Hand-over after visiting an educational-toy company that sells science kits to schools and gift shops.

They want a solar robot kit. One box builds, one at a time, a walking dinosaur, a beetle with pincers and a drill vehicle. This job is the dinosaur, a small T-rex, and the powered core that all three share. They expect to sell 200,000 kits a year.

- It walks on two legs in direct sun and bites as it goes. There is no battery, and it may stop in shade.
- The pack will say 1.5 V, 0.1 W.
- 30 to 60 strides a minute in full sun, so that a child can follow the movement.
- It walks on tables, floors and smooth paving sloping up to 3 degrees.
- The finished dinosaur stays within 150 x 60 x 90 mm and 60 g.
- The core also needs a turning output at its front for the drill, at 60 to 150 rpm.
- The beetle's pincer travels out of sight inside the dinosaur, so that it isn't lost.
- A child of eight builds it and changes figures by hand, with no tools, screws or wet glue. Nothing that is taken apart to change figures may need more than 15 N.
- Children will hold it while it runs. A blocked drive must do no harm.
- The working parts should be visible, because teachers use it to explain the drive.
- It is sold under EN 71-1 and ASTM F963, for ages eight and up.

The company runs its own toy factory, with presses for plastic and sheet metal, turning, wire work, thermoforming, printing and packing. Regular suppliers provide small motors, electronics, rubber, textiles, springs, foam, castings and plating.

## Design

## What the sun can pay for

At 50 g the toy weighs 0.49 N. If a crank of 4.5 mm throw lifts all of it, that takes 0.49 × 4.5 = 2.2 mN m, before friction and the body's nodding.

A 40 x 25 mm panel with three cells in series gives 1.5 V nominal and 75 mA short circuit. It suits a coreless motor 6 mm across and 12 long, rated 1.2 V and 0.1 W, with 1.15 mN m/A, 4 ohm and 20 mA idle current. Walking should draw about 32 mA at 1.55 V. The speed is then (1.55 − 0.032 × 4) / 0.00115 = 1,237 rad/s, or 11,800 rpm. The 1.55 V is 0.35 V above the motor's rating, so its supplier must confirm its life there.

A blocked motor gets no more than the panel's 75 mA and heats by 0.075² × 4 = 0.02 W. It needs no clutch or fuse to protect it.

## How many gear stages

I take 90% efficiency a stage and module 0.4.

| Train | Ratio | Cranks in full sun | Torque at stall | Result |
|---|---|---|---|---|
| 8:38, then two of 10:38 | 69 | 172 rpm | 3.2 mN m | too fast, with little left over 2.2 |
| 8:38, then three of 10:38 | 261 | 45 rpm | 10.8 mN m | chosen |

The stall figure is (75 − 20) mA × 1.15 × 261 × 0.9⁴. At 65 mA the cranks get 8.8 mN m, four times the lift.

At stall the last pinion carries 10.8 / 3.8 / 0.9 = 3.2 mN m, or 1.6 N at its 2 mm pitch radius. On a 1.2 mm face with a form factor of 0.25 that is 13 MPa, about half of the 25 MPa or so that acetal bears in fatigue.

Three identical compound gears do the middle of the train. One of them turns loose on the hip axle, so the train folds back on itself and the case stays short.

## Making the walk bite

| Leg guide | For | Against |
|---|---|---|
| Pin in a slot of the case | few pieces | the pin slides, and the jaw needs its own drive |
| Crank and rocker, the rocker being the jaw | turning joints only; the bite is free | the two sides move out of step |

I choose the second. The axle stands 30 mm from the jaw post, the leg is 28 mm from hip to upper pin, and the rocker is 12.5 mm. Since 4.5 + 30 is less than 28 + 12.5, the crank turns right round. The rocker's extremes are at 48 and 90 degrees from the line between axle and post, so the jaw opens 42 degrees once a stride. The angle between leg and rocker never falls below 65 degrees, so the linkage doesn't bind.

The legs are half a turn apart, so they can't both drive one jaw. The left leg drives it. The right leg has its own rocker, and the right half of the jaw rides on that rocker's hub.

## Standing on one foot

A foot that stayed under its own leg would end 14 mm from the middle plane. With the centre of mass about 40 mm up (an estimate), the toy would have to lean 20 degrees at every step. Instead each foot is a side bar with two rails that reach 9 mm past the middle, so sideways one foot alone can carry the toy.

The rails of both feet cross the same ground and pass because the cranks are opposed. A hexagonal axle would let a builder set them 60 degrees wrong. A notch in each crank and a hole in each case half therefore take a loose 2 mm pin that fixes the half turn.

Fore and aft each foot is 42 mm long. The head with its panel is about 10 g, some 33 mm ahead of the axle. The tail with the stowed pincer is about 9 g, some 30 mm behind. Its walls are 1.9 mm, against 1.4 on the head, to make that weight. These masses are estimates. A 3 degree slope moves the weight line 40 × tan 3° = 2 mm. Each foot reaches 17.5 mm ahead of its hip and 24.5 mm behind it; whether the weight line stays within that all through a stride must still be worked out.

## The drill output and the other figures

The last pinion also drives a second 38-tooth gear, on a short shaft with a 24-tooth crown gear. This turns a 10-tooth pinion at 45.3 × 2.4 = 109 rpm, on a shaft that points forward and carries the drill coupling. In the dinosaur this branch idles, with the coupling hidden in the head.

The cranks carry an eccentric for the beetle, and the case carries posts for the other figures. The pincer lies on its trunnions inside the tail.

## Pieces and how they are made

At 200,000 kits a year moulds pay for themselves, and moulded snaps replace screws.

| Pieces | Material | Process | What it asks of the shape |
|---|---|---|---|
| Head, jaw halves, arms, tail halves, pincer and link, drill coupling | red ABS | injection moulding | draft; the large ones are open shells with walls of mostly 1.2 to 1.9 mm |
| Case halves, legs, cranks, rocker, feet | smoky clear ABS | injection moulding | in case halves and cranks, windows for the blades that form the posts' barbs |
| Eight gears and pinions | acetal | injection moulding | gate on a flat face, clear of the teeth |
| Round shafts (three, and one as timing pin), hip axle, crown shaft | steel C10C, nickel finish | cold heading | chamfered ends; a collar upset on the crown shaft |
| Two panel pads | self-adhesive foam | die cutting | flat, 20 x 5 x 0.8 mm |
| Panel and motor | bought, wired together | | tray in the head, pocket in the case |

The smoky case lets the gears show. The legs are smoky too, at the cost of their red, since red ones would hide the gears below the top of the thighs. Steel turns directly in moulded bores with about 0.1 mm of play; plastic pivots mostly have 0.2. There are no bought bearings.

## Joints that a child closes

Legs, left jaw half and rocker snap over split posts. The slit gives each barb a spring 5.4 mm long. Pegs and tenons press into sockets whose narrow ribs flatten, so small moulding errors don't decide the force.

The head has two hooks on the case's neck. Their catches slope at 30 degrees to the pull, so that a straight pull spreads the hooks.

Every snap has to let go below 15 N. I reckon with a friction of 0.5 between dry ABS faces, which adds 27 degrees to each slope.

| Snap | Spring force | Slope to the pull | Pull with friction |
|---|---|---|---|
| Tail, four latch halves 0.75 mm thick | 4 × 1.3 N | 37° | 11 N |
| Each 4 mm post of jaw and legs, two barbs | 2 × 3.9 N | 29° | 12 N |
| Head, two hooks | 2 × 3.8 N | 30° | 12 N |

Latches 0.9 mm thick that let go at 60 degrees would take 16 N even before friction, and jaw posts of 4.4 mm at 45 degrees about as much. Head catches at 50 degrees would take 9 N before friction, but 33 N with it.

## Two leads and no plug

The leads are 0.7 mm across. They run from the panel through clips in the head, in a slack loop, into a notch in the case's seam and on to the motor. Gaps of 0.55 mm pinch them at both ends. The loop lets the head be laid aside without unwiring.

## Order of building

1. Press the pinion on the motor. Stick the pads into the head, pass the motor through, clip the leads and press the panel down.
2. Set the right crank in the right case half on its pin. Add the motor, axle, shafts and gears, then the drill shaft and crown gear.
3. Close the left half. Time and press on the left crank, and clip in the arms.
4. Fit the head, then the tail closed round the pincer.
5. Fit the left leg with its foot, then the left jaw half. Fit the right leg with its foot, then the rocker and right jaw half together.

To change figures, only the outer pieces come off and the gear case stays shut.

## Check against the brief

| Target | Verdict |
|---|---|
| 150 x 60 x 90 mm | met: about 126 x 50 x 73 standing; the stride raises the head a few millimetres |
| 60 g | 50 g estimated; to be weighed |
| 1.5 V, 0.1 W | met: the panel is rated 1.5 V and the motor 0.1 W, with no battery; walking takes 1.55 × 0.032 = 0.05 W |
| 30 to 60 strides a minute | 45 calculated; to be tested in sun |
| Bites as it walks | met: 42 degrees, once a stride |
| Tables, floors and smooth paving, up to 3 degrees | not shown: the weight line is to be worked out, then the walk tested on each |
| Drill output, 60 to 150 rpm | 109 calculated, idling; to be tested with a drill |
| Pincer stowed out of sight | missed in part: the tail holds it, but a little of its back shows through the slot in the tail's top. The slot must be closed above the pincer, once it is checked that no other figure needs it there; the roof must be thinner than the tail's 1.9 mm walls, as the hook of the pincer's link now stands in the slot |
| 15 N to change figures | snaps of tail, head, legs and jaw met on paper, each by itself, at 11 to 12 N with friction, and to be pulled on samples. The pegs that close the tail, the tenon in the jaw's chin and the arms' clips have no estimate yet and must be pulled too. Whichever half of the jaw comes off first also draws the tenon, which adds to its post's 12 N and so may take 3 N at most |
| No tools, screws or wet glue | missed in one point: the first build needs the loose 2 mm pin, a fourth round shaft that lies in the box until trial builds show that children can line up notch and hole by eye; the next wrong place is 9.4 × π / 3 = 9.8 mm off. The pushes that seat pinions, gears, shafts and pegs are not worked out, and children of eight must try them |
| Blocked drive harmless | heat met, at 0.02 W, under half of what walking takes; the jaw's pinch is to be tested, since the leg pushes hardest as the jaw nears either end of its swing |
| Drive visible | met in part: gears show through the case above the thighs; the rest show only through case, crank and smoky leg, or with a leg off. A sample must show whether that is enough |
| EN 71-1, ASTM F963 | to be tested |

Weak spots I accept:

- The toy nods onto a toe at each change of foot.
- Play of 0.2 mm over a 6 mm hip bore lets a leg lean about 2 degrees.
- The head can nod about 1 degree on its hooks.
- Snaps that a child can pull off hold less firmly: without friction they would let go at about 4 N.
- The idling drill branch costs some friction.

Open points:

- With no clutch, a child who forces a leg can load the teeth beyond what the motor does. That load must be worked out and tried; if teeth fail, the last gears need wider faces or the drive a slipping clutch.
- The pulls on the snaps rest on an assumed friction; samples must show them.
- The model that follows still has the open tail slot.
- The slot, the pulls on snaps, pegs and tenon, the pushes that seat pieces, the forced teeth, the motor's life, the walk, the drill output, the jaw's pinch and the safety standards hold up its release, since they may alter moulds. The view through the legs and the timing by eye don't.

design.py (build123d, millimetres) builds the pieces and their assembly, and ends with product, the parts list, where each made piece names the folder of its shop programs. Its other words: bodies: what moves as one, the first standing still; joins: how the copies of a body hold; joints: a tree, each at 0 in the pose drawn; loops: pins that close a linkage; couples: gears, screws, belts and cables; cables: drawn only; order: each copy with the way it comes from, and how far; show: about six seconds of the product at work; yearly: how many are made in a year; spec: the ratings, loads, sizes and flows of such a product; drives: what moves each axis; balances: it walks, flies, swims or balances. Part 1 of 2:

FILE: design.py
"""Solar T-rex: the walking build of a 3-in-1 snap-together solar robot kit.

One motor turns the hip axle through four spur stages (261:1). Each side is a crank-rocker:
gear case, crank, leg and rocker. The left rocker is the jaw, which so bites once a stride.
Most pieces are drawn in side view: X toward the tail, Y up, Z out to the left flank.
"""
import functools
import math

from build123d import *


ADD, CUT, KEEP = Mode.ADD, Mode.SUBTRACT, Mode.INTERSECT
LEFT, RIGHT = 1, -1

# ---- Moulding and fits
WALL = 1.4
RIB = 1.2
EDGE_R = 0.6  # on the lips of head and jaw
DRAFT, FINE_DRAFT = 1, 0.6  # on walls; on posts, bosses and bores
PLAY = 0.2  # across a moulded pivot
SHAFT_PLAY = 0.1  # across a steel shaft
TIGHT = 0.04  # across a fit that only centres what is shut in
LEAD_IN, WIDE_LEAD_IN = 0.3, 0.5  # on pins, shaft ends and mouths; on bores that are found blind
CRUSH, CRUSH_RIB_W, GRIP = 0.14, 0.3, 2.9  # across a fit that a thumb closes, on ribs that flatten; their width and length
PEG_D, PEG_L, PEG_BOSS_D = 2, 2.6, 4.2  # pegs that close the shells
BARB, BARB_W, BARB_H, POST_SLOT = 0.3, 2.2, 1.7, 1.4  # split posts
POST_SPRING = 5.4  # from the slit's foot to the barb; below it the post is solid

# ---- Linkage
THROW, WHEELBASE, COUPLER, ROCKER = 4.5, 30, 28, 12.5
CRANK_ANGLE = -46  # the left crank on the case; the right one stands half a turn on, with its foot lifted
COUPLER_ANGLE = 119.5  # hip to upper pin, from the sole
LEVER_ANGLE = 11.5  # the jaw's lever, from the jaw
HEAD_ANGLE = 42  # the head on the case
AXLE, JAW_POST = (0, 0), (-WHEELBASE, 0)

# ---- Gear train
MODULE, PRESSURE_ANGLE, SHIFT, BACKLASH = 0.4, 20, 0.3, 0.08
ADDENDUM, LONG_ADDENDUM = 0.9, 1  # the long one keeps a tooth in mesh when both gears' bores run slack
MOTOR_TEETH, PINION_TEETH, WHEEL_TEETH, CROWN_TEETH = 8, 10, 38, 24
MESH = MODULE * (PINION_TEETH + WHEEL_TEETH) / 2
MOTOR_MESH = MODULE * (MOTOR_TEETH + WHEEL_TEETH) / 2
STAGE, MOTOR_STAGE, DRILL_STAGE = WHEEL_TEETH / PINION_TEETH, WHEEL_TEETH / MOTOR_TEETH, CROWN_TEETH / PINION_TEETH
GEAR_1_ANGLE, MOTOR_ANGLE, GEAR_3_ANGLE, CROWN_ANGLE = 90, 54, 180, 128  # each from the axis that it meshes with
WHEEL_W, PINION_W, COLLAR_W, COLLAR_D, SMALL_PINION_W = 1.2, 2.7, 0.6, 9, 3.5
COMPOUND_W = PINION_W + COLLAR_W + WHEEL_W
HUB_D, HUB_L = 4.2, 1
WHITE_Z, GEAR_3_Z, GEAR_2_Z, GEAR_1_Z = -4.4, -5.4, -3.1, -0.8  # right-hand faces, from the middle plane
END_FLOAT = 0.15
SHAFT_D, SHAFT_L, HEX_AF, AXLE_L = 2, 18, 1.7, 25  # the hexagon is 2 across its corners
SHAFT_BOSS_D, SHAFT_BORE = 4.2, 2.05  # at the bottom; the bore opens with its draft
BITE, HEX_BITE = 0.1, 0.06  # a pinion's grip, across its shaft; a wheel's, across the flats
CROWN_D, CROWN_BORE_D, CROWN_TIP_Z, CROWN_ROOT_Z, CROWN_BACK_Z, CROWN_HUB_Z = 11.4, 9.2, 1.8, 2.65, 4.4, -0.3
CROWN_COLLAR_D, CROWN_COLLAR_Z = 2.8, (WHITE_Z + WHEEL_W, CROWN_HUB_Z)  # on the crown shaft: both its gears stop on it
CROWN_TOOTH_IN, CROWN_TOOTH_OUT = (0.16, 0.36), (0.09, 0.5)  # half widths at tip and root
DRILL_PINION_R, PINION_FLOOR, COUPLING_X = 4.2, 0.8, -31.2  # from the crown's axis; the floor that stops its shaft
COUPLING_HUB, COUPLING_FLANGE, COUPLING_BARREL = (4.4, 4.4), (9.5, 1.1), (6, 7)  # across, long
COUPLING_SOCKET = (3.8, 3, 4.2)  # across, between flats, deep
MOTOR_D, MOTOR_L, MOTOR_SHAFT_D, MOTOR_SHAFT_L, MOTOR_Z = 6, 12, 0.8, 3.8, 1.8  # a 612 coreless motor; its pinion is pressed on flush, against the bench
SUN_RPM = 11800  # walking in full sun
MOTOR_SEAT, MOTOR_PINION_GAP, MOTOR_STOP_R = 1.4, 0.3, 2.4  # the straight end of its pocket; the rib that keeps it there
LEAD_D, LEAD_GRIP = 0.7, 0.55  # the gap in which head and case pinch its insulation

# ---- Gear case; outlines are (x, y, corner radius), anticlockwise
CASE_Z, CHEST_Z, NECK_Z, PAD_Z, CASE_BEVEL = 11.2, 9, 6.5, 12, 0.9
CASE_TOP, CHEST_BOTTOM, CASE_FRONT = 22.7, -5.3, -38.3
CASE = [(4.3, -9.6), (9.7, -4.3), (12.3, 21.3), (10.8, CASE_TOP), (-11.4, CASE_TOP), (-23, 18.3), (-23, CHEST_BOTTOM), (-18.8, CHEST_BOTTOM), (-13.5, -9.6)]
CHEST = [(-33.4, CHEST_BOTTOM), (-18, CHEST_BOTTOM), (-18, 18.3), (-33.4, 12)]
NECK = [(CASE_FRONT, 1), (-33, -1.6), (-18, -1.6), (-18, 18.7), (-32.9, 18.7), (CASE_FRONT, 13.8)]
JAW_PAD = [(-33.1, -5, 1), (-22, -5), (-22, 6.4), (-33.1, 6.4, 1)]
CRANK_SEAT, CRANK_SEAT_DEPTH = [(-10.3, -12), (14, -12), (14, 10.3), (-10.3, 10.3, 10)], 0.25
MOTOR_BULGE, MOTOR_BULGE_Z = [(1.1, 12.5, 4), (9.5, 12.5, 4), (9.5, 22.3, 1.5), (1.1, 22.3, 1.5)], 14
MOTOR_POCKET, MOTOR_POCKET_Z = [(1.1, 12.5, 4), (11.4, 12.5), (11.4, 22), (1.1, 22)], 4
LEAD_WAY_W, LEAD_WAY_TOP, LEAD_NOTCH_X, LEAD_NOTCH_Z = 2.2, 21.2, -6.4, 2.2
LEAD_NOTCH_W, LEAD_NOTCH_L = 1, 2.4  # two pairs of ribs in it grip both leads
LEFT_BULGE, LEFT_BULGE_Z = [(3.2, 12.5, 1), (7.6, 12.5, 1), (7.6, 21.2, 1), (3.2, 21.2, 1)], 14
CATCH_RECESS, CATCH_RECESS_Z = (-8.7, -4.6, 18.3, 25), 7.4
SEAM_TAB = [(-15.5, 20.8), (-10.6, 22), (-10.6, 23.5, 0.3), (-15.5, 22.2, 0.3)]
BELLY_TAB, TAB_Z = [(-3, -10.3, 0.3), (3.4, -10.3, 0.3), (3.4, -9), (-3, -9)], 1.6
NECK_SLOT, NECK_SLOT_Z = (-29.4, -27.4, 17, 19.5), 2.4
LINK_TRACK = ((-32.2, 11.3), (-21.5, 9.6))  # a rib on the chest, level with the gear room's flank
SIGHT_HOLE, SIGHT_D, SIGHT_RIB = (-12.4, 13.8), 4.4, (-17.8, -16.8, 12.3, 16.3)
TIMING_R, TIMING_ANGLE, TIMING_D = 9.4, {LEFT: 220, RIGHT: 40}, 2.1  # a 2 mm pin in each hole and crank notch sets the cranks half a turn apart
CROSS_POST, CROSS_POST_Z, REAR_POST, REAR_POST_Z, POST_D, POST_BORE = (-22, 16.7), 21, (0, 16.7), 18.5, 4, (2, 5)
POST_RIB_W, POST_RIB_H, POST_RIB_L, POST_WINDOW = 1.8, 0.3, 5, 1.5  # on the posts' ends, and the windows through which they are moulded
JAW_POST_D, JAW_POST_CATCH_Z = 4, 19.4
LUG_AT, LUG_Z, LUG_PIN_D, LUG_HOLE_D = (3.2, 24.4), (2.4, 4.2), 3.8, 1.5
LUG = [(-0.2, 22), (6.6, 22), (5.4, 27, 2.2), (1, 27, 2.2)]
CASE_PEGS = [(-23, 0.3), (-26.6, 12.4), LUG_AT]
SADDLES = [(-25, SHAFT_D + SHAFT_PLAY), (-34.8, COUPLING_HUB[0] + 2 * PLAY)]  # x, bore
TAIL_PRONGS, PRONG_W, PRONG_Z, PRONG_L = (3.5, 12.2), 1.8, 1.8, 4.3  # plugs for the tail
TAIL_LATCHES, LATCH_T, LATCH_L = ((-0.7, 1), (17.4, -1)), 0.75, 5.9  # y, and the way that the barb faces
ARM_PIVOT, ARM_PIN_D, ARM_CLIP_Z = (-21.7, -8.4), 2.8, (2.4, 5.4)
ARM_CLIP_T, ARM_CLIP_TIP, ARM_CLIP_GAP, ARM_CLIP_BORE, ARM_CLIP_MOUTH = 1.05, 1.7, 2.55, 2.65, 2.4  # two spring prongs brake the arm's pin: 1.6% strain as it enters, 0.8% seated

# ---- Crank
CRANK_D, CRANK_Z, CAM_D, CAM_OFFSET, CAM_Z = 17.7, (11.4, 12.6), 12.6, 2.2, 14.6
JOURNAL_D, JOURNAL_PLAY, JOURNAL_Z, BEARING_D, BEARING_Z = 4.8, 0.15, HUB_L - WHITE_Z, 7.4, 6.4  # the white gear's hub stops on the journal
CRANK_PIN_D, CRANK_CATCH_Z = 4, 21

# ---- Leg, about the hip
LEG_Z, THIGH_SHOULDER_Z, THIGH_Z, THIGH_CROWN_R, THIGH_CROWN_AT = 14.8, 20, 25.2, 58, (-2, 2)
THIGH = [(8.7, 3.6, 1.5), (2.8, 10.4, 25), (-4, 14.9, 3), (-12, 11, 15), (-17.4, 2.6, 15), (-17.2, -7.8, 4), (-12, -12, 25), (-6, -14.7, 1), (3.2, -4, 40)]
THIGH_FACE = [(6.9, 3.3, 1), (1.8, 8.4, 20), (-3.6, 10.8, 2), (-8.8, 7.6, 11), (-12.4, 1.4, 11), (-12.6, -6, 3), (-9.8, -9.9, 20), (-6.1, -12.6, 0.7), (2, -3.2, 40)]
HIP_TUBE_D, HIP_SINK_D = 8.8, 6.6
ANKLE_Y, SHIN_Z = -25, 21.4
SHIN = [(-4.6, -11), (-7.8, -19.8, 12), (-12.4, -23.1, 4), (-13.6, ANKLE_Y), (-1.1, ANKLE_Y), (2.9, -18.8, 25), (6.6, -12.5, 2), (3.9, -9.4, 4), (-0.6, -6.6)]
SHIN_ROOM = [(-5.6, -14.8), (-7.8, -19.8), (-12.4, ANKLE_Y), (-1.1, ANKLE_Y), (6.6, -12.5, 2), (1, -6.8)]
TOE, TOE_Z = [(-16, ANKLE_Y), (-10.6, ANKLE_Y), (-11.4, -22.3, 0.4), (-15.8, -23.3, 0.4)], 20.6
SHIN_PAD = [(-3.6, -17.8, 0.3), (-7.4, -20.6, 0.3), (-5.8, -22.8, 0.3), (-2, -20, 0.3)]
SHIN_STUB_AT, SHIN_STUB_ANGLE, SHIN_STUB, SHIN_STUB_Z = (-4.7, -20.3), 36, (3, 1.3), 25  # long, thick
KNEE_GROOVE = [(-5.9, -14.9), (-2.4, -11.6), (-3.1, -11), (0.6, -7.2), (0.2, -6.9), (-4, -11), (-3.3, -11.6), (-6.2, -14.5)]
LINK_Z, LINK_ROOT, LINK_ROOT_W, LINK_END_D, LINK_BOSS_Z = 18, (-7.3, 12), 6.2, 4.4, CASE_Z + 0.5
UPPER_PIN_D, UPPER_PIN_Z = 2.6, 20.9
TENONS, TENON_W, TENON_L, TENON_Z = (-10.2, -6.6, -3), 1.9, 2.7, (17, 19.9)  # plug into the foot

# ---- Foot: X along it, Y across the toy, Z up from the floor
FOOT_X, FOOT_Y, FOOT_H, FOOT_BOSS_Y = (-17.5, 24.5), (16.4, 21.8), 4, 14.4
FOOT_BOSS_X = (-0.6, 16.6)
RAIL_W, RAIL_H, RAIL_REACH, RAIL_BEVEL = 5.5, 2.8, 9.4, 1.2

# ---- Jaw, about its pivot
JAW_BOTTOM, JAW_CHEEK_TOP = -7, 7
JAW_Z, JAW_HUB_D, JAW_HUB_Z = 18, 6.6, (12.3, 19.2)
JAW_RIM_Z = {LEFT: 12.3, RIGHT: 14.9}
JAW_CHEEK_R = {LEFT: 1.8, RIGHT: 3.8}
JAW_PLAN = [(-29.8, -3), (6, -3), (6, JAW_Z), (-9, JAW_Z, 50), (-25.8, 14.4, 1.5), (-29.8, 5, 24)]  # x, z
JAW_CHIN_SLOPE, FORK_TIP_X = 1.3, 1.6
CHIN_TENON, CHIN_TENON_L, CHIN_CORE_Z = (-27.7, -25.7, -5.1, -1.9), 3.8, 8.5
JAW_SOCKET_AT, JAW_SOCKET_D, JAW_SOCKET_BORE, JAW_SOCKET_Z = (-13.6, -2.2), 4, 2.2, 13  # inside the right half
ROCKER_FLANGE_D = 8.6  # keeps the right half's fork on the hub
LEVER = [(0, -3.3), (ROCKER + 2.5, -2.4, 2.4), (ROCKER + 2.5, 2.4, 2.4), (0, 3.3)]
LEVER_Z, LEVER_EYE_Z = (12.3, 19.6), 18.3
LEVER_STEP = {LEFT: (6.4, 15.5), RIGHT: (7.1, 14.6)}  # radius and z of the step beside the jaw
LEVER_RELIEF = [(7.6, -3.6), (17, -3.6), (17, 3.6), (9.7, 3.6), (9.7, 0.9, 1)]  # the leg's link swings in here

# ---- Arm: rows of (y, x of the middle, thickness, inner z, outer z), hanging from its pivot
ARM = [(1.7, 0, 1.8, 5.7, 8.4), (0.4, 0, 3.4, 5.6, 8.8), (-1.8, 0, 3.2, 5.6, 8.8), (-3.6, 1.1, 3, 5.6, 8.8), (-4.2, 0.6, 5, 5.6, 9.8), (-6.2, -0.6, 6.6, 5.6, 10.2), (-8, -2.2, 5, 5.8, 10), (-8.4, -3.7, 1.9, 6, 9.6), (-10.2, -3.5, 1.2, 6.4, 9.2)]
ARM_SWING = (-77, 62)  # from the chest to the belly
ARM_FLANGE_D, ARM_FLANGE_Z, ARM_ANGLE = 3.8, (1, 2.2), {LEFT: 26, RIGHT: -2}

# ---- Head: X toward the tail, Y across, Z up from the jaw post
HEAD_PLAN = [(-32, 0, 70), (-28.9, 16.3, 1.5), (-17, 19.6, 3), (0, 18.8, 150), (18.2, 15.3, 2), (20.4, 0, 90)]  # half
HEAD_LEVELS = [(4, 0, 0, 0), (14.5, 0.9, 0.25, 0.5), (25, 3.8, 0.5, 1.2)]  # z; lean of front, sides and back
HEAD_ROOF = [(13, [(-36, 19.4), (-16, 20.9, 90), (2, 18.9, 150), (26, 16.2)]), (25, [(-36, 11.6), (-16, 13.8, 90), (2, 14.2, 150), (26, 12.8)])]
HEAD_TOP = [(24, 18.6), (7, 22.7, 70), (-5.4, 23.4, 1), (-7.8, 21.7, 1), (-20, 21, 60), (-34, 19.7)]  # x, z; the rim's edge is left sharp
HEAD_LIP = [(-34, 5.7), (-14.6, 5.7), (-14, 7, 0.6), (-12.6, 7, 0.6), (-11.8, 5.7, 1), (-9.3, 5.5, 1), (-6, 7.8, 2), (2.5, 7.8, 2), (8.4, 13.5, 1.5), (16.4, 10.9, 3), (24, 10.9)]
FLOOR_Z, RECESS_X, RECESS_Y = (17, 18.3), (-25.1, 17), 12.8
FRONT_WINDOW, MIDDLE_WINDOW, REAR_WINDOW, BALL_SLOT = (-23, -12.4, -10.4, 10.4), (-5, 4.3, -6.7, 6.7), (7.1, 17, -6.7, 6.7), (-10.2, -8.2, -2.2, 2.2)
EYE, EYE_D, EYE_LEAN, MARK_DEPTH = (-4.4, 18.5), 5.4, 16, 0.3
CHEEK_GROOVE = [(-3.4, 6), (-2.8, 6), (-2.8, 15.9), (-3.8, 15.9)]
NOSE_FACET = [(-4.4, 16), (4.4, 16), (6.4, 22), (-6.4, 22)]  # y, z
SOCKET_AT, SOCKET_D, SOCKET_BORE, SOCKET_Z = (-8.9, 9), 4.8, 2.8, 10  # for the beetle build
CLIP_X, CLIP_Y, CLIP_TIP_Z, CLIP_CATCH_Z, CLIP_BARB = (9.4, 13), (6.52, 7.45), 9.9, 11.1, 0.5  # hooks on the neck
CLIP_GUIDE_Z, CLIP_SIDE_PLAY, CLIP_PLAY = ((8.8, 15), (7.5, 12.5)), 0.06, 0.2  # the guides before and behind a hook; play to them and to its catch
CLIP_RELEASE = 30  # the catch's slope to the pull: a hand draws the head off for the other builds
NECK_RIB_Z, NECK_CHEEK_Z = 16, 12.8
FRONT_REST_X, FRONT_REST_Z, LEDGE_Y = (-2.6, 0), 8.6, 7.9  # the head stands on a ledge of the neck
REAR_REST_X, REAR_REST_Y = (16.2, 18), 8.6  # and on the cross post
BROW_CORE = [(-24, 15.7, 19.2), (-20, 16.5, 19.7), (-16, 16.5, 19.9), (-7, 15.95, 20.5), (0, 15.7, 20.4), (7, 15.2, 19.6), (11, 14.8, 18.3)]  # x, outer y, top
BROW_CORE_Y, BROW_CORE_TIP, NOSE_CORE = 13.75, 0.7, (-27.1, -26.1, -10, 10)
LEAD_CLIP_X, LEAD_CLIP_Y = 14.4, 5
PANEL_L, PANEL_W, PANEL_X, BACKING_T, RESIN_T = 40, 25, -4.7, 1, 1.6
PAD_L, PAD_W, PAD_T, PAD_AT, PAD_SEAT = 20, 5, 0.8, (0.5, 9.7), 0.4
SOLDER_AT, SOLDER_D, SOLDER_H = (-1.5, 2.2), 3, 0.8

# ---- Tail, in the case's frame: rows of (belly point, top point, half widths at belly, crease and top)
TAIL_ROOT = [((7, -5.2), (9, 23.4), 10.6, 13.8, 11.2), ((16.5, -5.6), (17, 23.4), 11, 14, 11.2), ((26.4, -2.6), (24, 23.6), 10.8, 13.6, 10.9), ((33.8, 4.3), (31, 24.4), 10, 12.6, 10.3)]
TAIL_END = [TAIL_ROOT[-1], ((41, 10.6), (35.2, 27.1), 8.6, 10.9, 9), ((47.1, 18.6), (39.8, 31.2), 7, 8.8, 7.4), ((51, 28), (44, 36.4), 5.2, 6.6, 5.6), ((52.8, 37.6), (47.4, 41.4), 3.7, 4.7, 4.1), ((53.3, 43.8), (49.9, 45.2), 2.9, 3.6, 3.2)]
TAIL_CREASE, TAIL_WALL = 0.42, 1.9  # the thicker wall balances the head
TAIL_FRONT = [(0, -10), (9.2, -10), (12.25, 20), (17, 26), (17, 30), (0, 30)]
TAIL_GROOVE = [(32.6, 2), (35.2, 4.1), (33.8, 5.3), (35.7, 15.4, 12), (34.4, 20.6, 8), (30.4, 26.4), (29.9, 26), (33.8, 20.4, 8), (35.1, 15.4, 12)]  # its rear wall meets the belly square, with no feather edge
SCOOP_AT, SCOOP = (11.2, 12), [(3.9, 0), (4.3, 8), (6.8, 15)]  # radius, z
TAIL_SLOTS = [((8, 18.5, 19.4, 28), 7), ((18, 27, 21, 28), 2.8)]  # x0, x1, y0, y1; half width
TAIL_FRAMES, TAIL_FRAME = [((35, 26.9), 37), ((27.4, -2), 212)], (4.6, 1.7, 0.8)  # on back and belly: place and angle; long, half wide, high
DIMPLES, DIMPLE_D = [((12.9, 1.5), 12.3), ((16.3, 20.4), 11.5)], 1
LINK_RING = (20, 3.5)
TAIL_PEGS = [LINK_RING, (39.3, 13.5), (50.7, 41.8)]

# ---- The beetle's pincer jaw and its link, stowed in the tail
PINCER_AT, PINCER_ANGLE = (18, 21), 25
PINCER_BACK = [(31, -0.2), (23.5, -3.6, 20), (12.5, -5.6, 8), (0, 0)]  # x, z
PINCER_RIM = [(0, -10), (12, -12), (20, -10), (31, -2.9)]
PINCER_PLAN = [(0, 9.2), (12, 8.6, 30), (24, 5.4, 60), (31, 3.3, 1)]
TRUNNION_X, TRUNNION_D, TRUNNION_Y = 6, 2.6, 10.6
CROSSBAR, CROSSBAR_D, PINCER_SLOT = (3.4, -2.3), 2, (-1, 7.5, -2.4, 2.4)
PINCER_LINK_T, PINCER_LINK_W, PINCER_RING_D, PINCER_HOOK_D, PINCER_HOOK_MOUTH = 2, 3.4, 6.8, 4, 1.4
PINCER_HOOK_SLIT = 5.4  # makes the hook's jaws long springs: 1.1% strain over the crossbar


# ---------------------------------------------------------------- Sketching aids
def polar(length, angle, start=(0, 0)):
    return (start[0] + length * math.cos(math.radians(angle)), start[1] + length * math.sin(math.radians(angle)))


def bearing(a, b):
    return math.degrees(math.atan2(b[1] - a[1], b[0] - a[0]))


def turned(points, angle, to=(0, 0)):
    """The outline turned about its origin, which then goes to another place."""
    return [(*polar(math.hypot(*p[:2]), bearing((0, 0), p) + angle, to), *p[2:]) for p in points]


def oblong(x0, x1, y0, y1, radius=0):
    return [(x0, y0, radius), (x1, y0, radius), (x1, y1, radius), (x0, y1, radius)]


def both_sides(half):
    """A whole outline from its +y half, given from -x to +x."""
    return [(p[0], -p[1], *p[2:]) for p in half] + [p for p in half[::-1] if p[1]]


def outline(points, z=0, inset=0, plane=Plane.XY):
    """A sketch with rounded corners at height z over a plane, set in by one amount, or by one for each side."""
    count = len(points)
    insets = inset if isinstance(inset, list) else [inset] * count
    spots = [Vector(p[0], p[1]) for p in points]
    ways = [(spots[(k + 1) % count] - spots[k]).normalized() for k in range(count)]
    sines = [ways[k - 1].cross(ways[k]).Z for k in range(count)]
    spots = [spots[k] + (ways[k] * insets[k - 1] - ways[k - 1] * insets[k]) / sines[k] for k in range(count)]
    halves = [math.atan2(abs(sines[k]), ways[k - 1].dot(ways[k])) / 2 for k in range(count)]
    radii = [max(p[2] - insets[k] * math.copysign(1, sines[k]), 0.2) if p[2:] and p[2] else 0 for k, p in enumerate(points)]
    runs = [r * math.tan(h) for r, h in zip(radii, halves)]
    fits = [min(1, 0.97 * (spots[(k + 1) % count] - spots[k]).length / (runs[k] + runs[(k + 1) % count] or 1e-9)) for k in range(count)]
    runs = [runs[k] * min(fits[k - 1], fits[k]) for k in range(count)]
    edges = []
    for k in range(count):
        start, end, after = spots[k] - ways[k - 1] * runs[k], spots[k] + ways[k] * runs[k], (k + 1) % count
        if runs[k]:
            edges.append(Edge.make_tangent_arc(start, ways[k - 1], end))
        edges.append(Edge.make_line(end, spots[after] - ways[k] * runs[after]))
    return Face(Wire(edges)).moved(plane.offset(z).location)


def circle(at, d, z, plane=Plane.XY):
    return Face(Wire.make_circle(d / 2, Plane((*at, z)))).moved(plane.location)


def lean(height, draft=DRAFT):
    return abs(height) * math.tan(math.radians(draft))


def pad(points, z0, z1, mode=ADD, draft=DRAFT, inset=0, bevel=0, plane=Plane.XY):
    """An extrusion that narrows from z0 to z1 by its draft, with a bevel round its end."""
    levels = [(z0, inset), (z1 - math.copysign(bevel, z1 - z0), inset + lean(z1 - z0, draft))]
    levels += [(z1, levels[1][1] + bevel)] * bool(bevel)
    return loft([outline(points, z, by, plane) for z, by in levels], ruled=True, mode=mode)


def boss(at, d, z0, z1, mode=ADD, draft=0, bevel=0, plane=Plane.XY):
    """The same for a round boss, pin or hole."""
    levels = [(z0, d), (z1 - math.copysign(bevel, z1 - z0), d - 2 * lean(z1 - z0, draft))]
    levels += [(z1, levels[1][1] - 2 * bevel)] * bool(bevel)
    return loft([circle(at, across, z, plane) for z, across in levels], ruled=True, mode=mode)


def countersink(at, d, z, inward, size=LEAD_IN, plane=Plane.XY):
    """The lead-in of a round mouth at z; inward is the way, along Z, that the hole runs."""
    return loft([circle(at, d + 2 * size, z, plane), circle(at, d - CRUSH, z + inward * (size + CRUSH / 2), plane)], ruled=True, mode=CUT)


def flare(points, z, inward):
    """The same for a mouth of any outline; it runs on up the ends of the crush ribs."""
    return loft([outline(points, z, -LEAD_IN), outline(points, z + inward * 2 * LEAD_IN, CRUSH)], ruled=True, mode=CUT)


def across(points, half, mode=ADD, inset=0):
    """An x, z outline extruded to both sides."""
    return pad(points, -half, half, mode, draft=0, inset=inset, plane=Plane.XZ)


def border(faces):
    """The edges round a patch of faces."""
    edges = [e for f in faces for e in f.edges()]
    return [e for e in edges if sum(e.is_same(other) for other in edges) == 1]


def hexagon(flats):
    return [polar(flats / math.sqrt(3), angle) for angle in range(0, 360, 60)]


def lobed(d, room):
    """A pinion's bore: three flats bite on the shaft, and the lobes between them stand clear by room."""
    return [(*polar(d - BITE, angle), d / 2 - BITE - room) for angle in (90, 210, 330)]


def ribbed(points, sides=(0, 2, 4), play=0.02):
    """A socket for a pin of this outline, with crush ribs on some of its sides."""
    socket = []
    for k, (a, b) in enumerate(zip(points, points[1:] + points[:1])):
        half = math.dist(a[:2], b[:2]) / 2
        rib = [(half - CRUSH_RIB_W / 2, -play), (half - 0.04, CRUSH / 2), (half + 0.04, CRUSH / 2), (half + CRUSH_RIB_W / 2, -play)]
        socket += turned([(-play * math.tan(math.pi / len(points)), -play)] + rib * (k in sides), bearing(a, b), a[:2])
    return socket


def shaft_socket(flats, z_mouth, z_end):
    """A drafted hexagon hole whose last length grips the shaft on three ribs."""
    z_ribs = z_end - GRIP
    pad(hexagon(flats + 0.05), z_ribs, z_mouth, CUT, draft=-FINE_DRAFT)
    pad(ribbed(hexagon(flats)), z_ribs, z_end, CUT, draft=0)
    countersink(AXLE, flats, z_ribs, 1, size=0.02)
    flare(hexagon(flats + 0.1), z_mouth, 1)


def barb_windows(at, d, z_under, z_catch, rise=0):
    """The room of the two core blades that form a split post's barbs."""
    with BuildPart() as blades:
        for angle in (0, 180):
            pad(turned(oblong(-BARB_W / 2, BARB_W / 2, d / 2 - 0.2, d / 2 + 0.8), angle, at), z_catch - 0.25 + rise, z_under - 0.5, draft=-FINE_DRAFT, inset=lean(rise, FINE_DRAFT))
    return blades.part


def split_post(at, d, z_root, z_catch):
    """A pivot post, slit so that its two barbs give. They lead in and let go at 29 degrees."""
    with BuildPart() as barbs:
        loft([circle(at, d + more, z_catch + z) for more, z in ((-0.4, -0.4), (2 * BARB, 0.5), (2 * BARB, 0.6), (-0.6, BARB_H))], ruled=True)
        pad(turned(oblong(-BARB_W / 2, BARB_W / 2, -d, d), 0, at), z_root, z_catch + 2 * BARB_H, KEEP, draft=0)
    with BuildPart() as post:
        boss(at, d, z_root, z_catch + BARB_H, draft=FINE_DRAFT, bevel=0.3)
        add(barbs.part)
        pad(turned(oblong(-d, d, -POST_SLOT / 2, POST_SLOT / 2), 0, at), z_catch + BARB_H, z_catch - POST_SPRING, CUT, draft=FINE_DRAFT)
    return post.part


# ---------------------------------------------------------------- Gears and shafts
GEAR_1 = polar(MESH, GEAR_1_ANGLE)
MOTOR = polar(MOTOR_MESH, MOTOR_ANGLE, GEAR_1)
GEAR_3 = polar(MESH, GEAR_3_ANGLE)
CROWN = polar(MESH, CROWN_ANGLE, GEAR_3)
DRILL_PINION_X = CROWN[0] - DRILL_PINION_R
DRILL_SHAFT_X = DRILL_PINION_X - PINION_FLOOR
DRILL_AXIS = Plane((0, CROWN[1], 0), x_dir=(0, 0, 1), z_dir=(-1, 0, 0))  # its z runs forward


def gear_sketch(teeth, z=0, addendum=ADDENDUM):
    """Involute teeth, one of them on +X; pinions are shifted out and wheels in."""
    shift = SHIFT if teeth < WHEEL_TEETH else -SHIFT
    alpha, pitch = math.radians(PRESSURE_ANGLE), MODULE * teeth / 2
    base, root, tip = pitch * math.cos(alpha), pitch + MODULE * (shift - 1.25), pitch + MODULE * (shift + addendum)
    thickness = MODULE * (math.pi / 2 + 2 * shift * math.tan(alpha)) - BACKLASH / 2

    def half_angle(radius):
        rolled = math.acos(min(base / radius, 1))
        return math.degrees(thickness / pitch / 2 + math.tan(alpha) - alpha - math.tan(rolled) + rolled)

    radii, edges = (root, (max(root, base) + tip) / 2, tip), []
    for k in range(teeth):
        middle = 360 * k / teeth
        rise = [(*polar(r, middle - half_angle(r)), z) for r in radii]
        fall = [(*polar(r, middle + half_angle(r)), z) for r in radii[::-1]]
        edges += [Edge.make_three_point_arc(*rise), Edge.make_line(rise[-1], fall[0]), Edge.make_three_point_arc(*fall),
                  Edge.make_line(fall[-1], (*polar(root, middle + 360 / teeth - half_angle(root)), z))]
    return Face(Wire(edges))


def pinion(teeth, shaft_d, room, floor=0):
    with BuildPart() as gear:
        extrude(gear_sketch(teeth), SMALL_PINION_W)
        pad(lobed(shaft_d, room), 0, SMALL_PINION_W - floor, CUT, draft=0)
        countersink(AXLE, shaft_d, 0, 1)
    return gear.part


def make_motor_pinion():
    return pinion(MOTOR_TEETH, MOTOR_SHAFT_D, BITE / 2)


def make_drill_pinion():
    return pinion(PINION_TEETH, SHAFT_D, 0, PINION_FLOOR)


def make_compound_gear():
    with BuildPart() as gear:
        extrude(gear_sketch(PINION_TEETH, addendum=LONG_ADDENDUM), PINION_W)
        boss(AXLE, COLLAR_D, PINION_W, PINION_W + COLLAR_W)  # keeps the next wheel in its plane
        extrude(gear_sketch(WHEEL_TEETH, PINION_W + COLLAR_W), WHEEL_W)
        boss(AXLE, SHAFT_D + SHAFT_PLAY, 0, COMPOUND_W, CUT)
        countersink(AXLE, SHAFT_D + SHAFT_PLAY, 0, 1)
    return gear.part


def make_shaft_gear():
    with BuildPart() as gear:
        extrude(gear_sketch(WHEEL_TEETH), WHEEL_W)
        boss(AXLE, HUB_D, 0, -HUB_L)
        pad(hexagon(HEX_AF - HEX_BITE), -HUB_L, WHEEL_W, CUT, draft=0)
        countersink(AXLE, HEX_AF, -HUB_L, 1)
        countersink(AXLE, HEX_AF, WHEEL_W, -1)
    return gear.part


def make_crown_gear():
    with BuildPart() as tooth:
        loft([outline([(-tip, CROWN_TIP_Z), (tip, CROWN_TIP_Z), (root, CROWN_ROOT_Z), (-root, CROWN_ROOT_Z)], d / 2, plane=Plane.YZ)
              for d, (tip, root) in ((CROWN_BORE_D, CROWN_TOOTH_IN), (CROWN_D - 0.1, CROWN_TOOTH_OUT))], ruled=True)
    with BuildPart() as gear:
        boss(AXLE, CROWN_D, CROWN_ROOT_Z, CROWN_BACK_Z)
        boss(AXLE, CROWN_BORE_D - 0.2, CROWN_ROOT_Z, CROWN_BACK_Z - RIB, CUT)
        boss(AXLE, HUB_D, CROWN_BACK_Z, CROWN_HUB_Z, draft=DRAFT)
        with PolarLocations(0, CROWN_TEETH):
            add(tooth.part)
        pad(hexagon(HEX_AF - TIGHT), CROWN_HUB_Z, CROWN_BACK_Z, CUT, draft=0)
        countersink(AXLE, HEX_AF, CROWN_HUB_Z, 1)
    return gear.part


def make_round_shaft():
    with BuildPart() as shaft:
        Cylinder(SHAFT_D / 2, SHAFT_L)
        chamfer(shaft.edges().filter_by(GeomType.CIRCLE), LEAD_IN)
    return shaft.part


def shaft_profile(length):
    """Radius and z of a shaft with both ends chamfered."""
    r, z = SHAFT_D / 2, length / 2
    return [(0, -z), (r - LEAD_IN, -z), (r, LEAD_IN - z), (r, z - LEAD_IN), (r - LEAD_IN, z), (0, z)]


def hexagon_shaft(length):
    with BuildPart() as shaft:
        revolve(outline(shaft_profile(length), plane=Plane.XZ), Axis.Z)
        extrude(outline(hexagon(HEX_AF)), length, both=True, mode=KEEP)
    return shaft.part


def make_hip_axle():
    return hexagon_shaft(AXLE_L)


def make_crown_shaft():
    plain = hexagon_shaft(SHAFT_L)
    with BuildPart() as shaft:
        add(plain)
        boss(AXLE, CROWN_COLLAR_D, *CROWN_COLLAR_Z)
    return shaft.part


def make_drill_coupling():
    """Takes the drill in the vehicle build; it idles inside the T-rex's head."""
    flange_z = COUPLING_HUB[1] + COUPLING_FLANGE[1]
    tip_z = flange_z + COUPLING_BARREL[1]
    socket_d, socket_flats, socket_depth = COUPLING_SOCKET
    with BuildPart() as coupling:
        boss(AXLE, COUPLING_FLANGE[0], COUPLING_HUB[1], flange_z)
        boss(AXLE, COUPLING_HUB[0], COUPLING_HUB[1], 0, draft=FINE_DRAFT)
        boss(AXLE, COUPLING_BARREL[0], flange_z, tip_z, draft=FINE_DRAFT, bevel=0.2)
        shaft_socket(SHAFT_D, 0, COUPLING_X - DRILL_SHAFT_X + SHAFT_L)
        pad(oblong(-socket_d / 2, socket_d / 2, -socket_flats / 2, socket_flats / 2, 1.3), tip_z, tip_z - socket_depth, CUT)
    return coupling.part


def make_crank():
    pin = (THROW, 0)
    with BuildPart() as crank:
        boss(AXLE, CRANK_D, *CRANK_Z)
        boss((-TIMING_R, 0), TIMING_D, *CRANK_Z, CUT)  # timing notch
        boss((CAM_OFFSET, 0), CAM_D, CRANK_Z[1], CAM_Z, bevel=0.3)  # the beetle's eccentric; here it spaces the leg
        boss((THROW - 6.4, 0), 2, CAM_Z, CRANK_Z[1] + 1, CUT)
        boss(AXLE, JOURNAL_D, CRANK_Z[0], JOURNAL_Z, draft=FINE_DRAFT, bevel=0.3)
        add(split_post(pin, CRANK_PIN_D, CAM_Z, CRANK_CATCH_Z))
        add(barb_windows(pin, CRANK_PIN_D, CRANK_Z[0], CRANK_CATCH_Z), mode=CUT)
        shaft_socket(HEX_AF, JOURNAL_Z, AXLE_L / 2)
    return crank.part


# ---------------------------------------------------------------- Gear case
def rear_wall(y):
    (x0, y0), (x1, y1) = CASE[1:3]
    return x0 + (x1 - x0) * (y - y0) / (y1 - y0)


def on_rear(points, y, way=1):
    """An outline whose x stands square on the case's rear wall."""
    return turned([(u, way * v, *r) for u, v, *r in points][::way], bearing(*CASE[1:3]) - 90, (rear_wall(y), y))


def prong(y, more=0):
    return on_rear(oblong(-1, PRONG_L + more, -PRONG_W / 2, PRONG_W / 2, 0.3), y)


def latch(y, way):
    """A springy prong whose barb leads in at 27 degrees and lets go at 37."""
    v = LATCH_T / 2
    return on_rear([(-1, -v), (LATCH_L, -v), (LATCH_L, v - 0.25), (PRONG_L + 0.5, v + BARB), (PRONG_L + 0.4, v + BARB), (PRONG_L, v), (-1, v)], y, way)


def latch_slot(y, way):
    return on_rear(oblong(-1, PRONG_L - 1.5, -LATCH_T / 2 - BARB - PLAY, LATCH_T / 2 + 0.02), y, way)


def on_neck(x0, x1, z0, z1):
    """An oblong of the head's frame on the side of the case."""
    return turned(oblong(x0, x1, z0, z1), HEAD_ANGLE, JAW_POST)


def catch_outline(z):
    """The pocket for a hook's barb, at z. Its upper wall slopes, and spreads the hook as the head is pulled."""
    top = CLIP_CATCH_Z + CLIP_PLAY + (z - CLIP_Y[0] + CLIP_BARB) / math.tan(math.radians(CLIP_RELEASE))
    return outline(on_neck(CLIP_X[0] - CLIP_SIDE_PLAY, CLIP_X[1] + CLIP_SIDE_PLAY, CLIP_TIP_Z - 0.1, top), z)


def in_head(at):
    """A point of the case, as x and z of the head."""
    return turned([(at[0] - JAW_POST[0], at[1] - JAW_POST[1])], -HEAD_ANGLE)[0]


def closing_peg(at, side, length=PEG_L):
    """Right halves carry the pegs, left halves their ribbed holes."""
    if side == RIGHT:
        boss(at, PEG_D, 0, -length, bevel=0.3)
    else:
        pad(ribbed(turned(hexagon(PEG_D), 0, at)), 0, length + 0.3, CUT, draft=0)
        countersink(at, PEG_D, 0, 1)


def half_boss(at, z0, z1):
    """The half of a shaft's boss that faces away from the hip axle."""
    pad(turned([(0, -2), (2, -2, 1.9), (2, 2, 1.9), (0, 2)], bearing(AXLE, at), at), z0, z1, draft=FINE_DRAFT)


def shaft_bosses(side):
    """Each sets the end float of its gear, and has a wide mouth to find its shaft as the case closes."""
    if side == LEFT:  # shaft, the face of its gear, and where a wheel on the axle passes the boss
        seats = [(GEAR_1, GEAR_1_Z + COMPOUND_W, None), (GEAR_3, GEAR_3_Z + COMPOUND_W, GEAR_2_Z + COMPOUND_W + 0.6), (CROWN, CROWN_BACK_Z, None)]
    else:
        seats = [(GEAR_1, -GEAR_1_Z, -WHITE_Z + 0.6), (GEAR_3, -GEAR_3_Z, None), (CROWN, HUB_L - WHITE_Z, None)]
    with BuildPart() as bosses:
        for at, face, wheel_z in seats:
            end = face + END_FLOAT
            mouth = wheel_z or end
            boss(at, SHAFT_BOSS_D, CASE_Z - WALL + 0.5, mouth, draft=FINE_DRAFT)
            countersink(at, SHAFT_BORE, mouth, 1, WIDE_LEAD_IN)
            if wheel_z:  # goes on as half a boss, clear of the wheel on the axle
                half_boss(at, wheel_z + 2 * WIDE_LEAD_IN, end)
                countersink(at, SHAFT_BORE, end, 1, WIDE_LEAD_IN)
            boss(at, SHAFT_BORE, SHAFT_L / 2 + END_FLOAT, end, CUT, draft=-FINE_DRAFT)
    return bosses.part


def post_ribs():
    """The ribs on the ends of cross post and rear post: place, the way it faces, the post's end and the flank that it stands on."""
    return [(CROSS_POST, 180, CROSS_POST_Z, NECK_Z), (REAR_POST, 0, REAR_POST_Z, CASE_Z), (REAR_POST, 180, REAR_POST_Z, CASE_Z)]


def post_windows():
    """The room of the core blades that form those ribs."""
    with BuildPart() as blades:
        for at, angle, end, flank in post_ribs():
            window = oblong(-POST_RIB_W / 2 - 0.1, POST_RIB_W / 2 + 0.1, POST_D / 2 - 0.3, POST_D / 2 + POST_WINDOW)
            pad(turned(window, angle, at), end - POST_RIB_L, flank - WALL - 0.2, draft=-FINE_DRAFT)
    return blades.part


def arm_prong(way):
    """One prong of an arm's clip, with a throat below the pin and a lead-in."""
    gap, throat, root = ARM_CLIP_GAP / 2, ARM_CLIP_MOUTH / 2, CHEST_BOTTOM - ARM_PIVOT[1] + 0.3
    prong = [(gap, root), (gap, 0), (throat, -0.2), (throat, -0.9), (gap + LEAD_IN, -ARM_CLIP_TIP), (gap + ARM_CLIP_T, -ARM_CLIP_TIP), (gap + ARM_CLIP_T, root)]
    return turned([(way * x, y) for x, y in prong][::way], 0, ARM_PIVOT)


def lead_notch():
    """Two pairs of ribs in it pinch the leads, which are pressed in one above the other."""
    wide, tight, top, foot = LEAD_NOTCH_W / 2, LEAD_GRIP / 2, CASE_TOP + 0.5, CASE_TOP - LEAD_NOTCH_L - 0.5
    half = [(foot, wide), *[(y + dy, w) for y in (CASE_TOP - LEAD_NOTCH_L + 0.6, CASE_TOP - 0.6) for dy, w in ((-0.45, wide), (-0.15, tight), (0.15, tight), (0.45, wide))], (top, wide)]
    return turned(both_sides(half), 90, (LEAD_NOTCH_X, 0))


def case_room(side):
    """The inside of a case half, less the ribs and bosses that stand in it."""
    floor = CASE_Z - WALL
    with BuildPart() as room:
        for points, z in ((CASE, CASE_Z), (CHEST, CHEST_Z), (NECK, NECK_Z)):
            pad(points, 0, z - WALL, inset=WALL)
        pad(JAW_PAD[:1] + [(-24, -5), (-24, 6.4)] + JAW_PAD[3:], CHEST_Z - 2, PAD_Z - WALL, inset=RIB)
        pad(oblong(*CATCH_RECESS), floor + 1, CATCH_RECESS_Z - RIB, CUT, inset=-RIB)
        boss(AXLE, BEARING_D, floor + 1, BEARING_Z, CUT, draft=DRAFT)
        for at in CASE_PEGS[:2]:
            boss(at, PEG_BOSS_D, floor + 1, 0, CUT, draft=FINE_DRAFT)
        for x, _ in SADDLES:
            pad(oblong(x - RIB / 2, x + RIB / 2, CROWN[1] - 8, CROWN[1] + 11), 0, PAD_Z, CUT, draft=-FINE_DRAFT)
        if side == RIGHT:
            pad(MOTOR_POCKET, floor + 1, MOTOR_POCKET_Z, CUT, draft=FINE_DRAFT)
            pad(oblong(LEAD_NOTCH_X - 1.6, LEAD_NOTCH_X + 1.6, CASE_TOP - LEAD_NOTCH_L, CASE_TOP), 0, CATCH_RECESS_Z, CUT, draft=-FINE_DRAFT)
        else:  # a rib stops the motor's face
            pad(turned(oblong(MOTOR_STOP_R, 8, -RIB / 2, RIB / 2), 0, MOTOR), MOTOR_Z + END_FLOAT, floor + 1, CUT, draft=-FINE_DRAFT)
    return room.part


def case_half(side):
    floor, room, bosses, windows = CASE_Z - WALL, case_room(side), shaft_bosses(side), post_windows()
    post = split_post(JAW_POST, JAW_POST_D, PAD_Z, JAW_POST_CATCH_Z)
    with BuildPart() as half:
        # Gear room, chest and neck step down toward the head
        for points, z in ((CASE, CASE_Z), (CHEST, CHEST_Z), (NECK, NECK_Z)):
            pad(points, 0, z, bevel=CASE_BEVEL if points is not NECK else 0.5)
        pad(JAW_PAD, CHEST_Z - 2, PAD_Z, bevel=0.4)
        pad(CRANK_SEAT, CASE_Z, CASE_Z - CRANK_SEAT_DEPTH, CUT)
        boss(AXLE, BEARING_D, floor, CASE_Z)
        pad(oblong(*CATCH_RECESS), CASE_Z, CATCH_RECESS_Z, CUT)
        pad(*((MOTOR_BULGE, floor - 1, MOTOR_BULGE_Z) if side == RIGHT else (LEFT_BULGE, floor - 1, LEFT_BULGE_Z)), bevel=0.7)
        pad(oblong(*SIGHT_RIB), floor, CASE_Z + 0.8)
        boss(SIGHT_HOLE, SIGHT_D + 1.8, floor, CASE_Z + 0.5)
        for tab in (SEAM_TAB, BELLY_TAB):
            pad(tab, 0, TAB_Z)
        # The leg's boss runs over this rib, so that the upper pin can't leave its eye
        pad(turned(oblong(0, math.dist(*LINK_TRACK), -RIB / 2, RIB / 2, 0.5), bearing(*LINK_TRACK), LINK_TRACK[0]), CHEST_Z - 1, CASE_Z)
        # Posts for the other builds; the cross post runs from flank to flank
        boss(CROSS_POST, POST_D + 0.4, 0, CROSS_POST_Z, draft=FINE_DRAFT, bevel=0.3)
        boss(REAR_POST, POST_D + 0.2, floor, REAR_POST_Z, draft=FINE_DRAFT, bevel=0.3)
        add(room, mode=CUT)
        add(bosses)  # the shafts are shut in between the halves
        add(windows, mode=CUT)
        for at, angle, z, _ in post_ribs():
            pad(turned(oblong(-POST_RIB_W / 2, POST_RIB_W / 2, 1, POST_D / 2 + POST_RIB_H), angle, at), z - POST_RIB_L, z, bevel=0.3)
        pad(oblong(*NECK_SLOT), 0, NECK_SLOT_Z, CUT)
        for at, z in ((CROSS_POST, CROSS_POST_Z), (REAR_POST, REAR_POST_Z)):
            boss(at, POST_BORE[0], z, z - POST_BORE[1], CUT, draft=FINE_DRAFT)
            pad(turned(oblong(-POST_D, POST_D, -0.55, 0.55), 0, at), z, z - 2.8, CUT)
        pad(LUG, *LUG_Z, bevel=0.3)
        boss(LUG_AT, LUG_PIN_D, 0, LUG_Z[0], draft=-DRAFT)
        boss(LUG_AT, LUG_HOLE_D, LUG_Z[1], LUG_Z[1] - 0.7, CUT, draft=DRAFT)
        # Jaw post
        add(post)
        add(barb_windows(JAW_POST, JAW_POST_D, PAD_Z - WALL, JAW_POST_CATCH_Z), mode=CUT)
        # Ledge for the head's front rest; guides and catch for its hook
        pad(on_neck(FRONT_REST_X[0], FRONT_REST_X[1] + 4, FRONT_REST_Z - RIB, FRONT_REST_Z), NECK_Z - 0.5, LEDGE_Y, draft=0)
        for x, way, (foot, top) in zip(CLIP_X, (-1, 1), CLIP_GUIDE_Z):
            guide = [(0, foot), (RIB, foot), (RIB, top - 0.6), (0.7, top), (LEAD_IN, top), (0, top - 2 * LEAD_IN)]
            pad(turned([(x + way * (CLIP_SIDE_PLAY + u), z) for u, z in guide][::way], HEAD_ANGLE, JAW_POST), NECK_Z - 0.6, LEDGE_Y, draft=0)
        loft([catch_outline(NECK_Z), catch_outline(NECK_Z - CLIP_BARB - 0.05)], ruled=True, mode=CUT)
        # Plugs for the tail, clip for the arm
        for y in TAIL_PRONGS:
            pad(prong(y), 0, PRONG_Z, draft=0)
        for y, way in TAIL_LATCHES:
            pad(latch(y, way), 0, PRONG_Z, draft=0)
        for way in (1, -1):
            pad(arm_prong(way), *ARM_CLIP_Z, draft=0)
        pad(turned(oblong(-ARM_CLIP_T / 2, ARM_CLIP_T / 2, 0, CHEST_BOTTOM - ARM_PIVOT[1] + 0.3), 0, ARM_PIVOT), *ARM_CLIP_Z, draft=0)  # stops the pin
        boss(ARM_PIVOT, ARM_CLIP_BORE, *ARM_CLIP_Z, CUT)
        # Bearings
        boss(AXLE, JOURNAL_D + JOURNAL_PLAY, CASE_Z, BEARING_Z, CUT, draft=FINE_DRAFT)
        countersink(AXLE, JOURNAL_D + JOURNAL_PLAY, CASE_Z, -1)
        for x, bore in SADDLES:
            boss(AXLE, bore, -x - RIB, -x + RIB, CUT, plane=DRILL_AXIS)
        boss(AXLE, COUPLING_BARREL[0] + PLAY, -CASE_FRONT - 2, -CASE_FRONT + 1, CUT, plane=DRILL_AXIS)
        boss(SIGHT_HOLE, SIGHT_D, floor - 0.1, CASE_Z + 1, CUT)
        boss(polar(TIMING_R, TIMING_ANGLE[side]), TIMING_D, floor - 0.1, CASE_Z, CUT)
        for at in CASE_PEGS:
            closing_peg(at, side)
        if side == RIGHT:  # motor pocket, with the leads' way along its top and a notch in the seam
            boss(MOTOR, MOTOR_D - 2 * TIGHT, 0, MOTOR_L - MOTOR_Z, CUT)
            boss(MOTOR, MOTOR_D - TIGHT / 2, MOTOR_L - MOTOR_Z - MOTOR_SEAT, 0, CUT, draft=-FINE_DRAFT)
            countersink(MOTOR, MOTOR_D, MOTOR_POCKET_Z, 1, WIDE_LEAD_IN)
            boss(MOTOR, MOTOR_D - 1.2, 0, MOTOR_BULGE_Z - RIB, CUT, draft=DRAFT)
            pad(oblong(MOTOR[0] - LEAD_WAY_W / 2, MOTOR[0] + LEAD_WAY_W / 2, MOTOR[1], LEAD_WAY_TOP), MOTOR_POCKET_Z, MOTOR_BULGE_Z - RIB, CUT, draft=FINE_DRAFT, inset=-0.1)
            pad(lead_notch(), 0, LEAD_NOTCH_Z, CUT, draft=0)
            flare(oblong(LEAD_NOTCH_X - LEAD_NOTCH_W / 2 + 0.1, LEAD_NOTCH_X + LEAD_NOTCH_W / 2 - 0.1, CASE_TOP - LEAD_NOTCH_L - 0.5, CASE_TOP + 0.5), 0, 1)
            mirror(about=Plane.XY, mode=Mode.REPLACE)
        else:
            pad(LEFT_BULGE, floor - 0.1, LEFT_BULGE_Z - RIB, CUT, inset=RIB)
    return half.part


def make_left_case():
    return case_half(LEFT)


def make_right_case():
    return case_half(RIGHT)


# ---------------------------------------------------------------- Legs and feet
UPPER_PIN = polar(COUPLER, COUPLER_ANGLE)


def thigh(inset=0):
    """Bevelled toward a crowned face."""
    with BuildPart() as form:
        loft([outline(THIGH, LEG_Z - bool(inset), inset), outline(THIGH, THIGH_SHOULDER_Z - inset / 3, inset + 0.2)], ruled=True)
        loft([outline(THIGH, THIGH_SHOULDER_Z - inset / 3, inset + 0.2), outline(THIGH_FACE, THIGH_Z + 0.3 - inset / 3, inset * 1.1)], ruled=True)
        with Locations((*THIGH_CROWN_AT, THIGH_Z - THIGH_CROWN_R)):
            Sphere(THIGH_CROWN_R - inset, rotation=(0, 90, 180), mode=KEEP)
        if not inset:
            fillet(form.faces().filter_by(GeomType.SPHERE).edges(), 1)
            fillet([e for e in form.edges() if all(abs(v.Z - THIGH_SHOULDER_Z) < 0.01 for v in e.vertices())], 3)
    return form.part

def leg(side):
    length = math.dist(LINK_ROOT, UPPER_PIN) + LINK_END_D / 2
    link = turned([(-1, -LINK_ROOT_W / 2), (length, 0.1 - LINK_END_D / 2, 2.1), (length, LINK_END_D / 2 - 0.1, 2.1), (-1, LINK_ROOT_W / 2)], bearing(LINK_ROOT, UPPER_PIN), LINK_ROOT)
    channel = turned([(2.4, -1.5, 0.4), (length - 5, -1.1, 0.4), (length - 5, 1.1, 0.4), (2.4, 1.5, 0.4)], bearing(LINK_ROOT, UPPER_PIN), LINK_ROOT)
    outside, inside, (stub_l, stub_t) = thigh(), thigh(WALL), SHIN_STUB
    with BuildPart() as room:
        add(inside)
        boss(AXLE, HIP_TUBE_D + 0.4, THIGH_Z, LEG_Z - 1, CUT, draft=DRAFT)
    with BuildPart() as body:
        pad(SHIN, LEG_Z, SHIN_Z, bevel=0.9)
        pad(TOE, LEG_Z, TOE_Z, bevel=0.7)
        pad(SHIN_PAD, SHIN_Z - 1, SHIN_Z + 0.6, draft=12)
        pad(turned(oblong(-stub_l / 2, stub_l / 2, -stub_t / 2, stub_t / 2), SHIN_STUB_ANGLE, SHIN_STUB_AT), SHIN_Z, SHIN_STUB_Z, draft=2, bevel=0.25)
        pad(KNEE_GROOVE, SHIN_Z + 1, SHIN_Z - 0.5, CUT, draft=0)
        pad(link, LEG_Z, LINK_Z, bevel=0.4)
        add(outside)
        add(room.part, mode=CUT)
        pad(SHIN_ROOM, LEG_Z, SHIN_Z - WALL - 0.2, CUT, inset=WALL)
        pad(channel, LEG_Z, LINK_Z - RIB, CUT)
        # Hip: a bore for the crank pin, sunk for its barbs
        boss(AXLE, CRANK_PIN_D + PLAY, LEG_Z, THIGH_Z, CUT, draft=FINE_DRAFT)
        countersink(AXLE, CRANK_PIN_D + PLAY, LEG_Z, 1)
        boss(AXLE, HIP_SINK_D, THIGH_Z + 0.1, CRANK_CATCH_Z - PLAY, CUT, draft=2)
        # Upper pin for the rocker, and the boss that runs beside the case
        boss(UPPER_PIN, UPPER_PIN_D, LINK_Z - 1, UPPER_PIN_Z, bevel=0.3)
        boss(UPPER_PIN, LINK_END_D - 0.5, LEG_Z, LINK_BOSS_Z, draft=DRAFT)
        boss(UPPER_PIN, 1.7, LINK_BOSS_Z, LINK_Z - 2, CUT, draft=FINE_DRAFT)
        for x in TENONS:
            pad([(x - TENON_W / 2, ANKLE_Y - TENON_L, 0.4), (x + TENON_W / 2, ANKLE_Y - TENON_L, 0.4), (x + TENON_W / 2, ANKLE_Y + 0.5), (x - TENON_W / 2, ANKLE_Y + 0.5)], *TENON_Z, draft=0)
        if side == RIGHT:
            mirror(about=Plane.XY, mode=Mode.REPLACE)
    return body.part


def make_left_leg():
    return leg(LEFT)


def make_right_leg():
    return leg(RIGHT)


def foot(side):
    """A side bar and two rails that reach past the middle, so that one foot carries the toy."""
    (front, back), (inner, outer), (ankle, heel) = FOOT_X, FOOT_Y, FOOT_BOSS_X
    bar = [(front, FOOT_BOSS_Y), (ankle - 1.6, FOOT_BOSS_Y), (ankle, inner), (heel, inner), (heel + 1.6, FOOT_BOSS_Y), (back, FOOT_BOSS_Y),
           (back, outer - 1), (back - 1, outer), (front + 1, outer), (front, outer - 1)]
    with BuildPart() as body:
        pad(bar, 0, FOOT_H, bevel=0.5)
        for x in (front, back - RAIL_W):
            pad([(x, -RAIL_REACH, 1.4), (x + RAIL_W, -RAIL_REACH, 1.4), (x + RAIL_W, inner + 1), (x, inner + 1)], 0, RAIL_H, bevel=RAIL_BEVEL, inset=0.05)
            pad(oblong(x, x + RAIL_W, -RAIL_REACH, FOOT_BOSS_Y + 1, 1.6), 0, RAIL_H - WALL, CUT, inset=WALL, bevel=0.5)
        pad(oblong(ankle - 1, back, inner, outer, 1.6), 0, FOOT_H - WALL, CUT, inset=WALL)
        pad(oblong(front, TENONS[0] - 0.8, FOOT_BOSS_Y, outer, 1.6), 0, FOOT_H - WALL, CUT, inset=WALL)
        for x, ribs in zip(TENONS, ((0, 2), (1, 3), (0, 2))):  # the outer sockets grip across, the middle one along
            socket = oblong(x - TENON_W / 2, x + TENON_W / 2, *TENON_Z)
            pad(ribbed(socket, ribs), FOOT_H - TENON_L - 0.2, FOOT_H, CUT, draft=0)
            flare(socket, FOOT_H, -1)
        if side == LEFT:
            mirror(about=Plane.XZ, mode=Mode.REPLACE)
    return body.part


def make_left_foot():
    return foot(LEFT)


def make_right_foot():
    return foot(RIGHT)


# ---------------------------------------------------------------- Jaw, rocker and arms
def mouth(side):
    """The opening inside a jaw half, as x and z."""
    return [(-24.3, -4), (20, -4), (20, JAW_RIM_Z[side]), (-11, JAW_RIM_Z[side], 10), (-22, 10, 1.5), (-24.3, 2)]


def jaw_form(side, inset=0):
    profile = [(-32, JAW_BOTTOM), (-1.5, JAW_BOTTOM, 8), (3.8, -3.4, 2), (3.8, JAW_CHEEK_TOP, JAW_CHEEK_R[side]), (-4.5, JAW_CHEEK_TOP, 1.2), (-10.4, -1.8, 0.8), (-11.9, 0, 1), (-32, 0)]
    with BuildPart() as form:
        loft([outline(JAW_PLAN, z, inset + by, Plane.XZ) for z, by in ((-8, 0.2), (0, 0), (8, JAW_CHIN_SLOPE))])
        pad(profile, -bool(inset), JAW_Z + 1, KEEP, draft=0.7, inset=inset)
        if not inset:
            flank = [f for f in form.faces() if abs(f.normal_at().Z) > 0.05 and f.center().Z > 1]
            fillet([e for e in border(flank) if e.center().Z > 1], EDGE_R)
    return form.part


def lever(side):
    """Cranked out over the leg's link; it lies along +X."""
    (inner, outer), (step_r, step_z) = LEVER_Z, LEVER_STEP[side]
    with BuildPart() as arm:
        pad(LEVER, inner, outer, bevel=0.3)
        boss(AXLE, 2 * step_r, step_z, outer, CUT, draft=-DRAFT)
        pad(LEVER_RELIEF, LEVER_EYE_Z, inner, CUT, draft=-DRAFT)
        boss((ROCKER, 0), UPPER_PIN_D + PLAY, LEVER_EYE_Z, outer, CUT)
        countersink((ROCKER, 0), UPPER_PIN_D + PLAY, LEVER_EYE_Z, 1)
    return arm.part
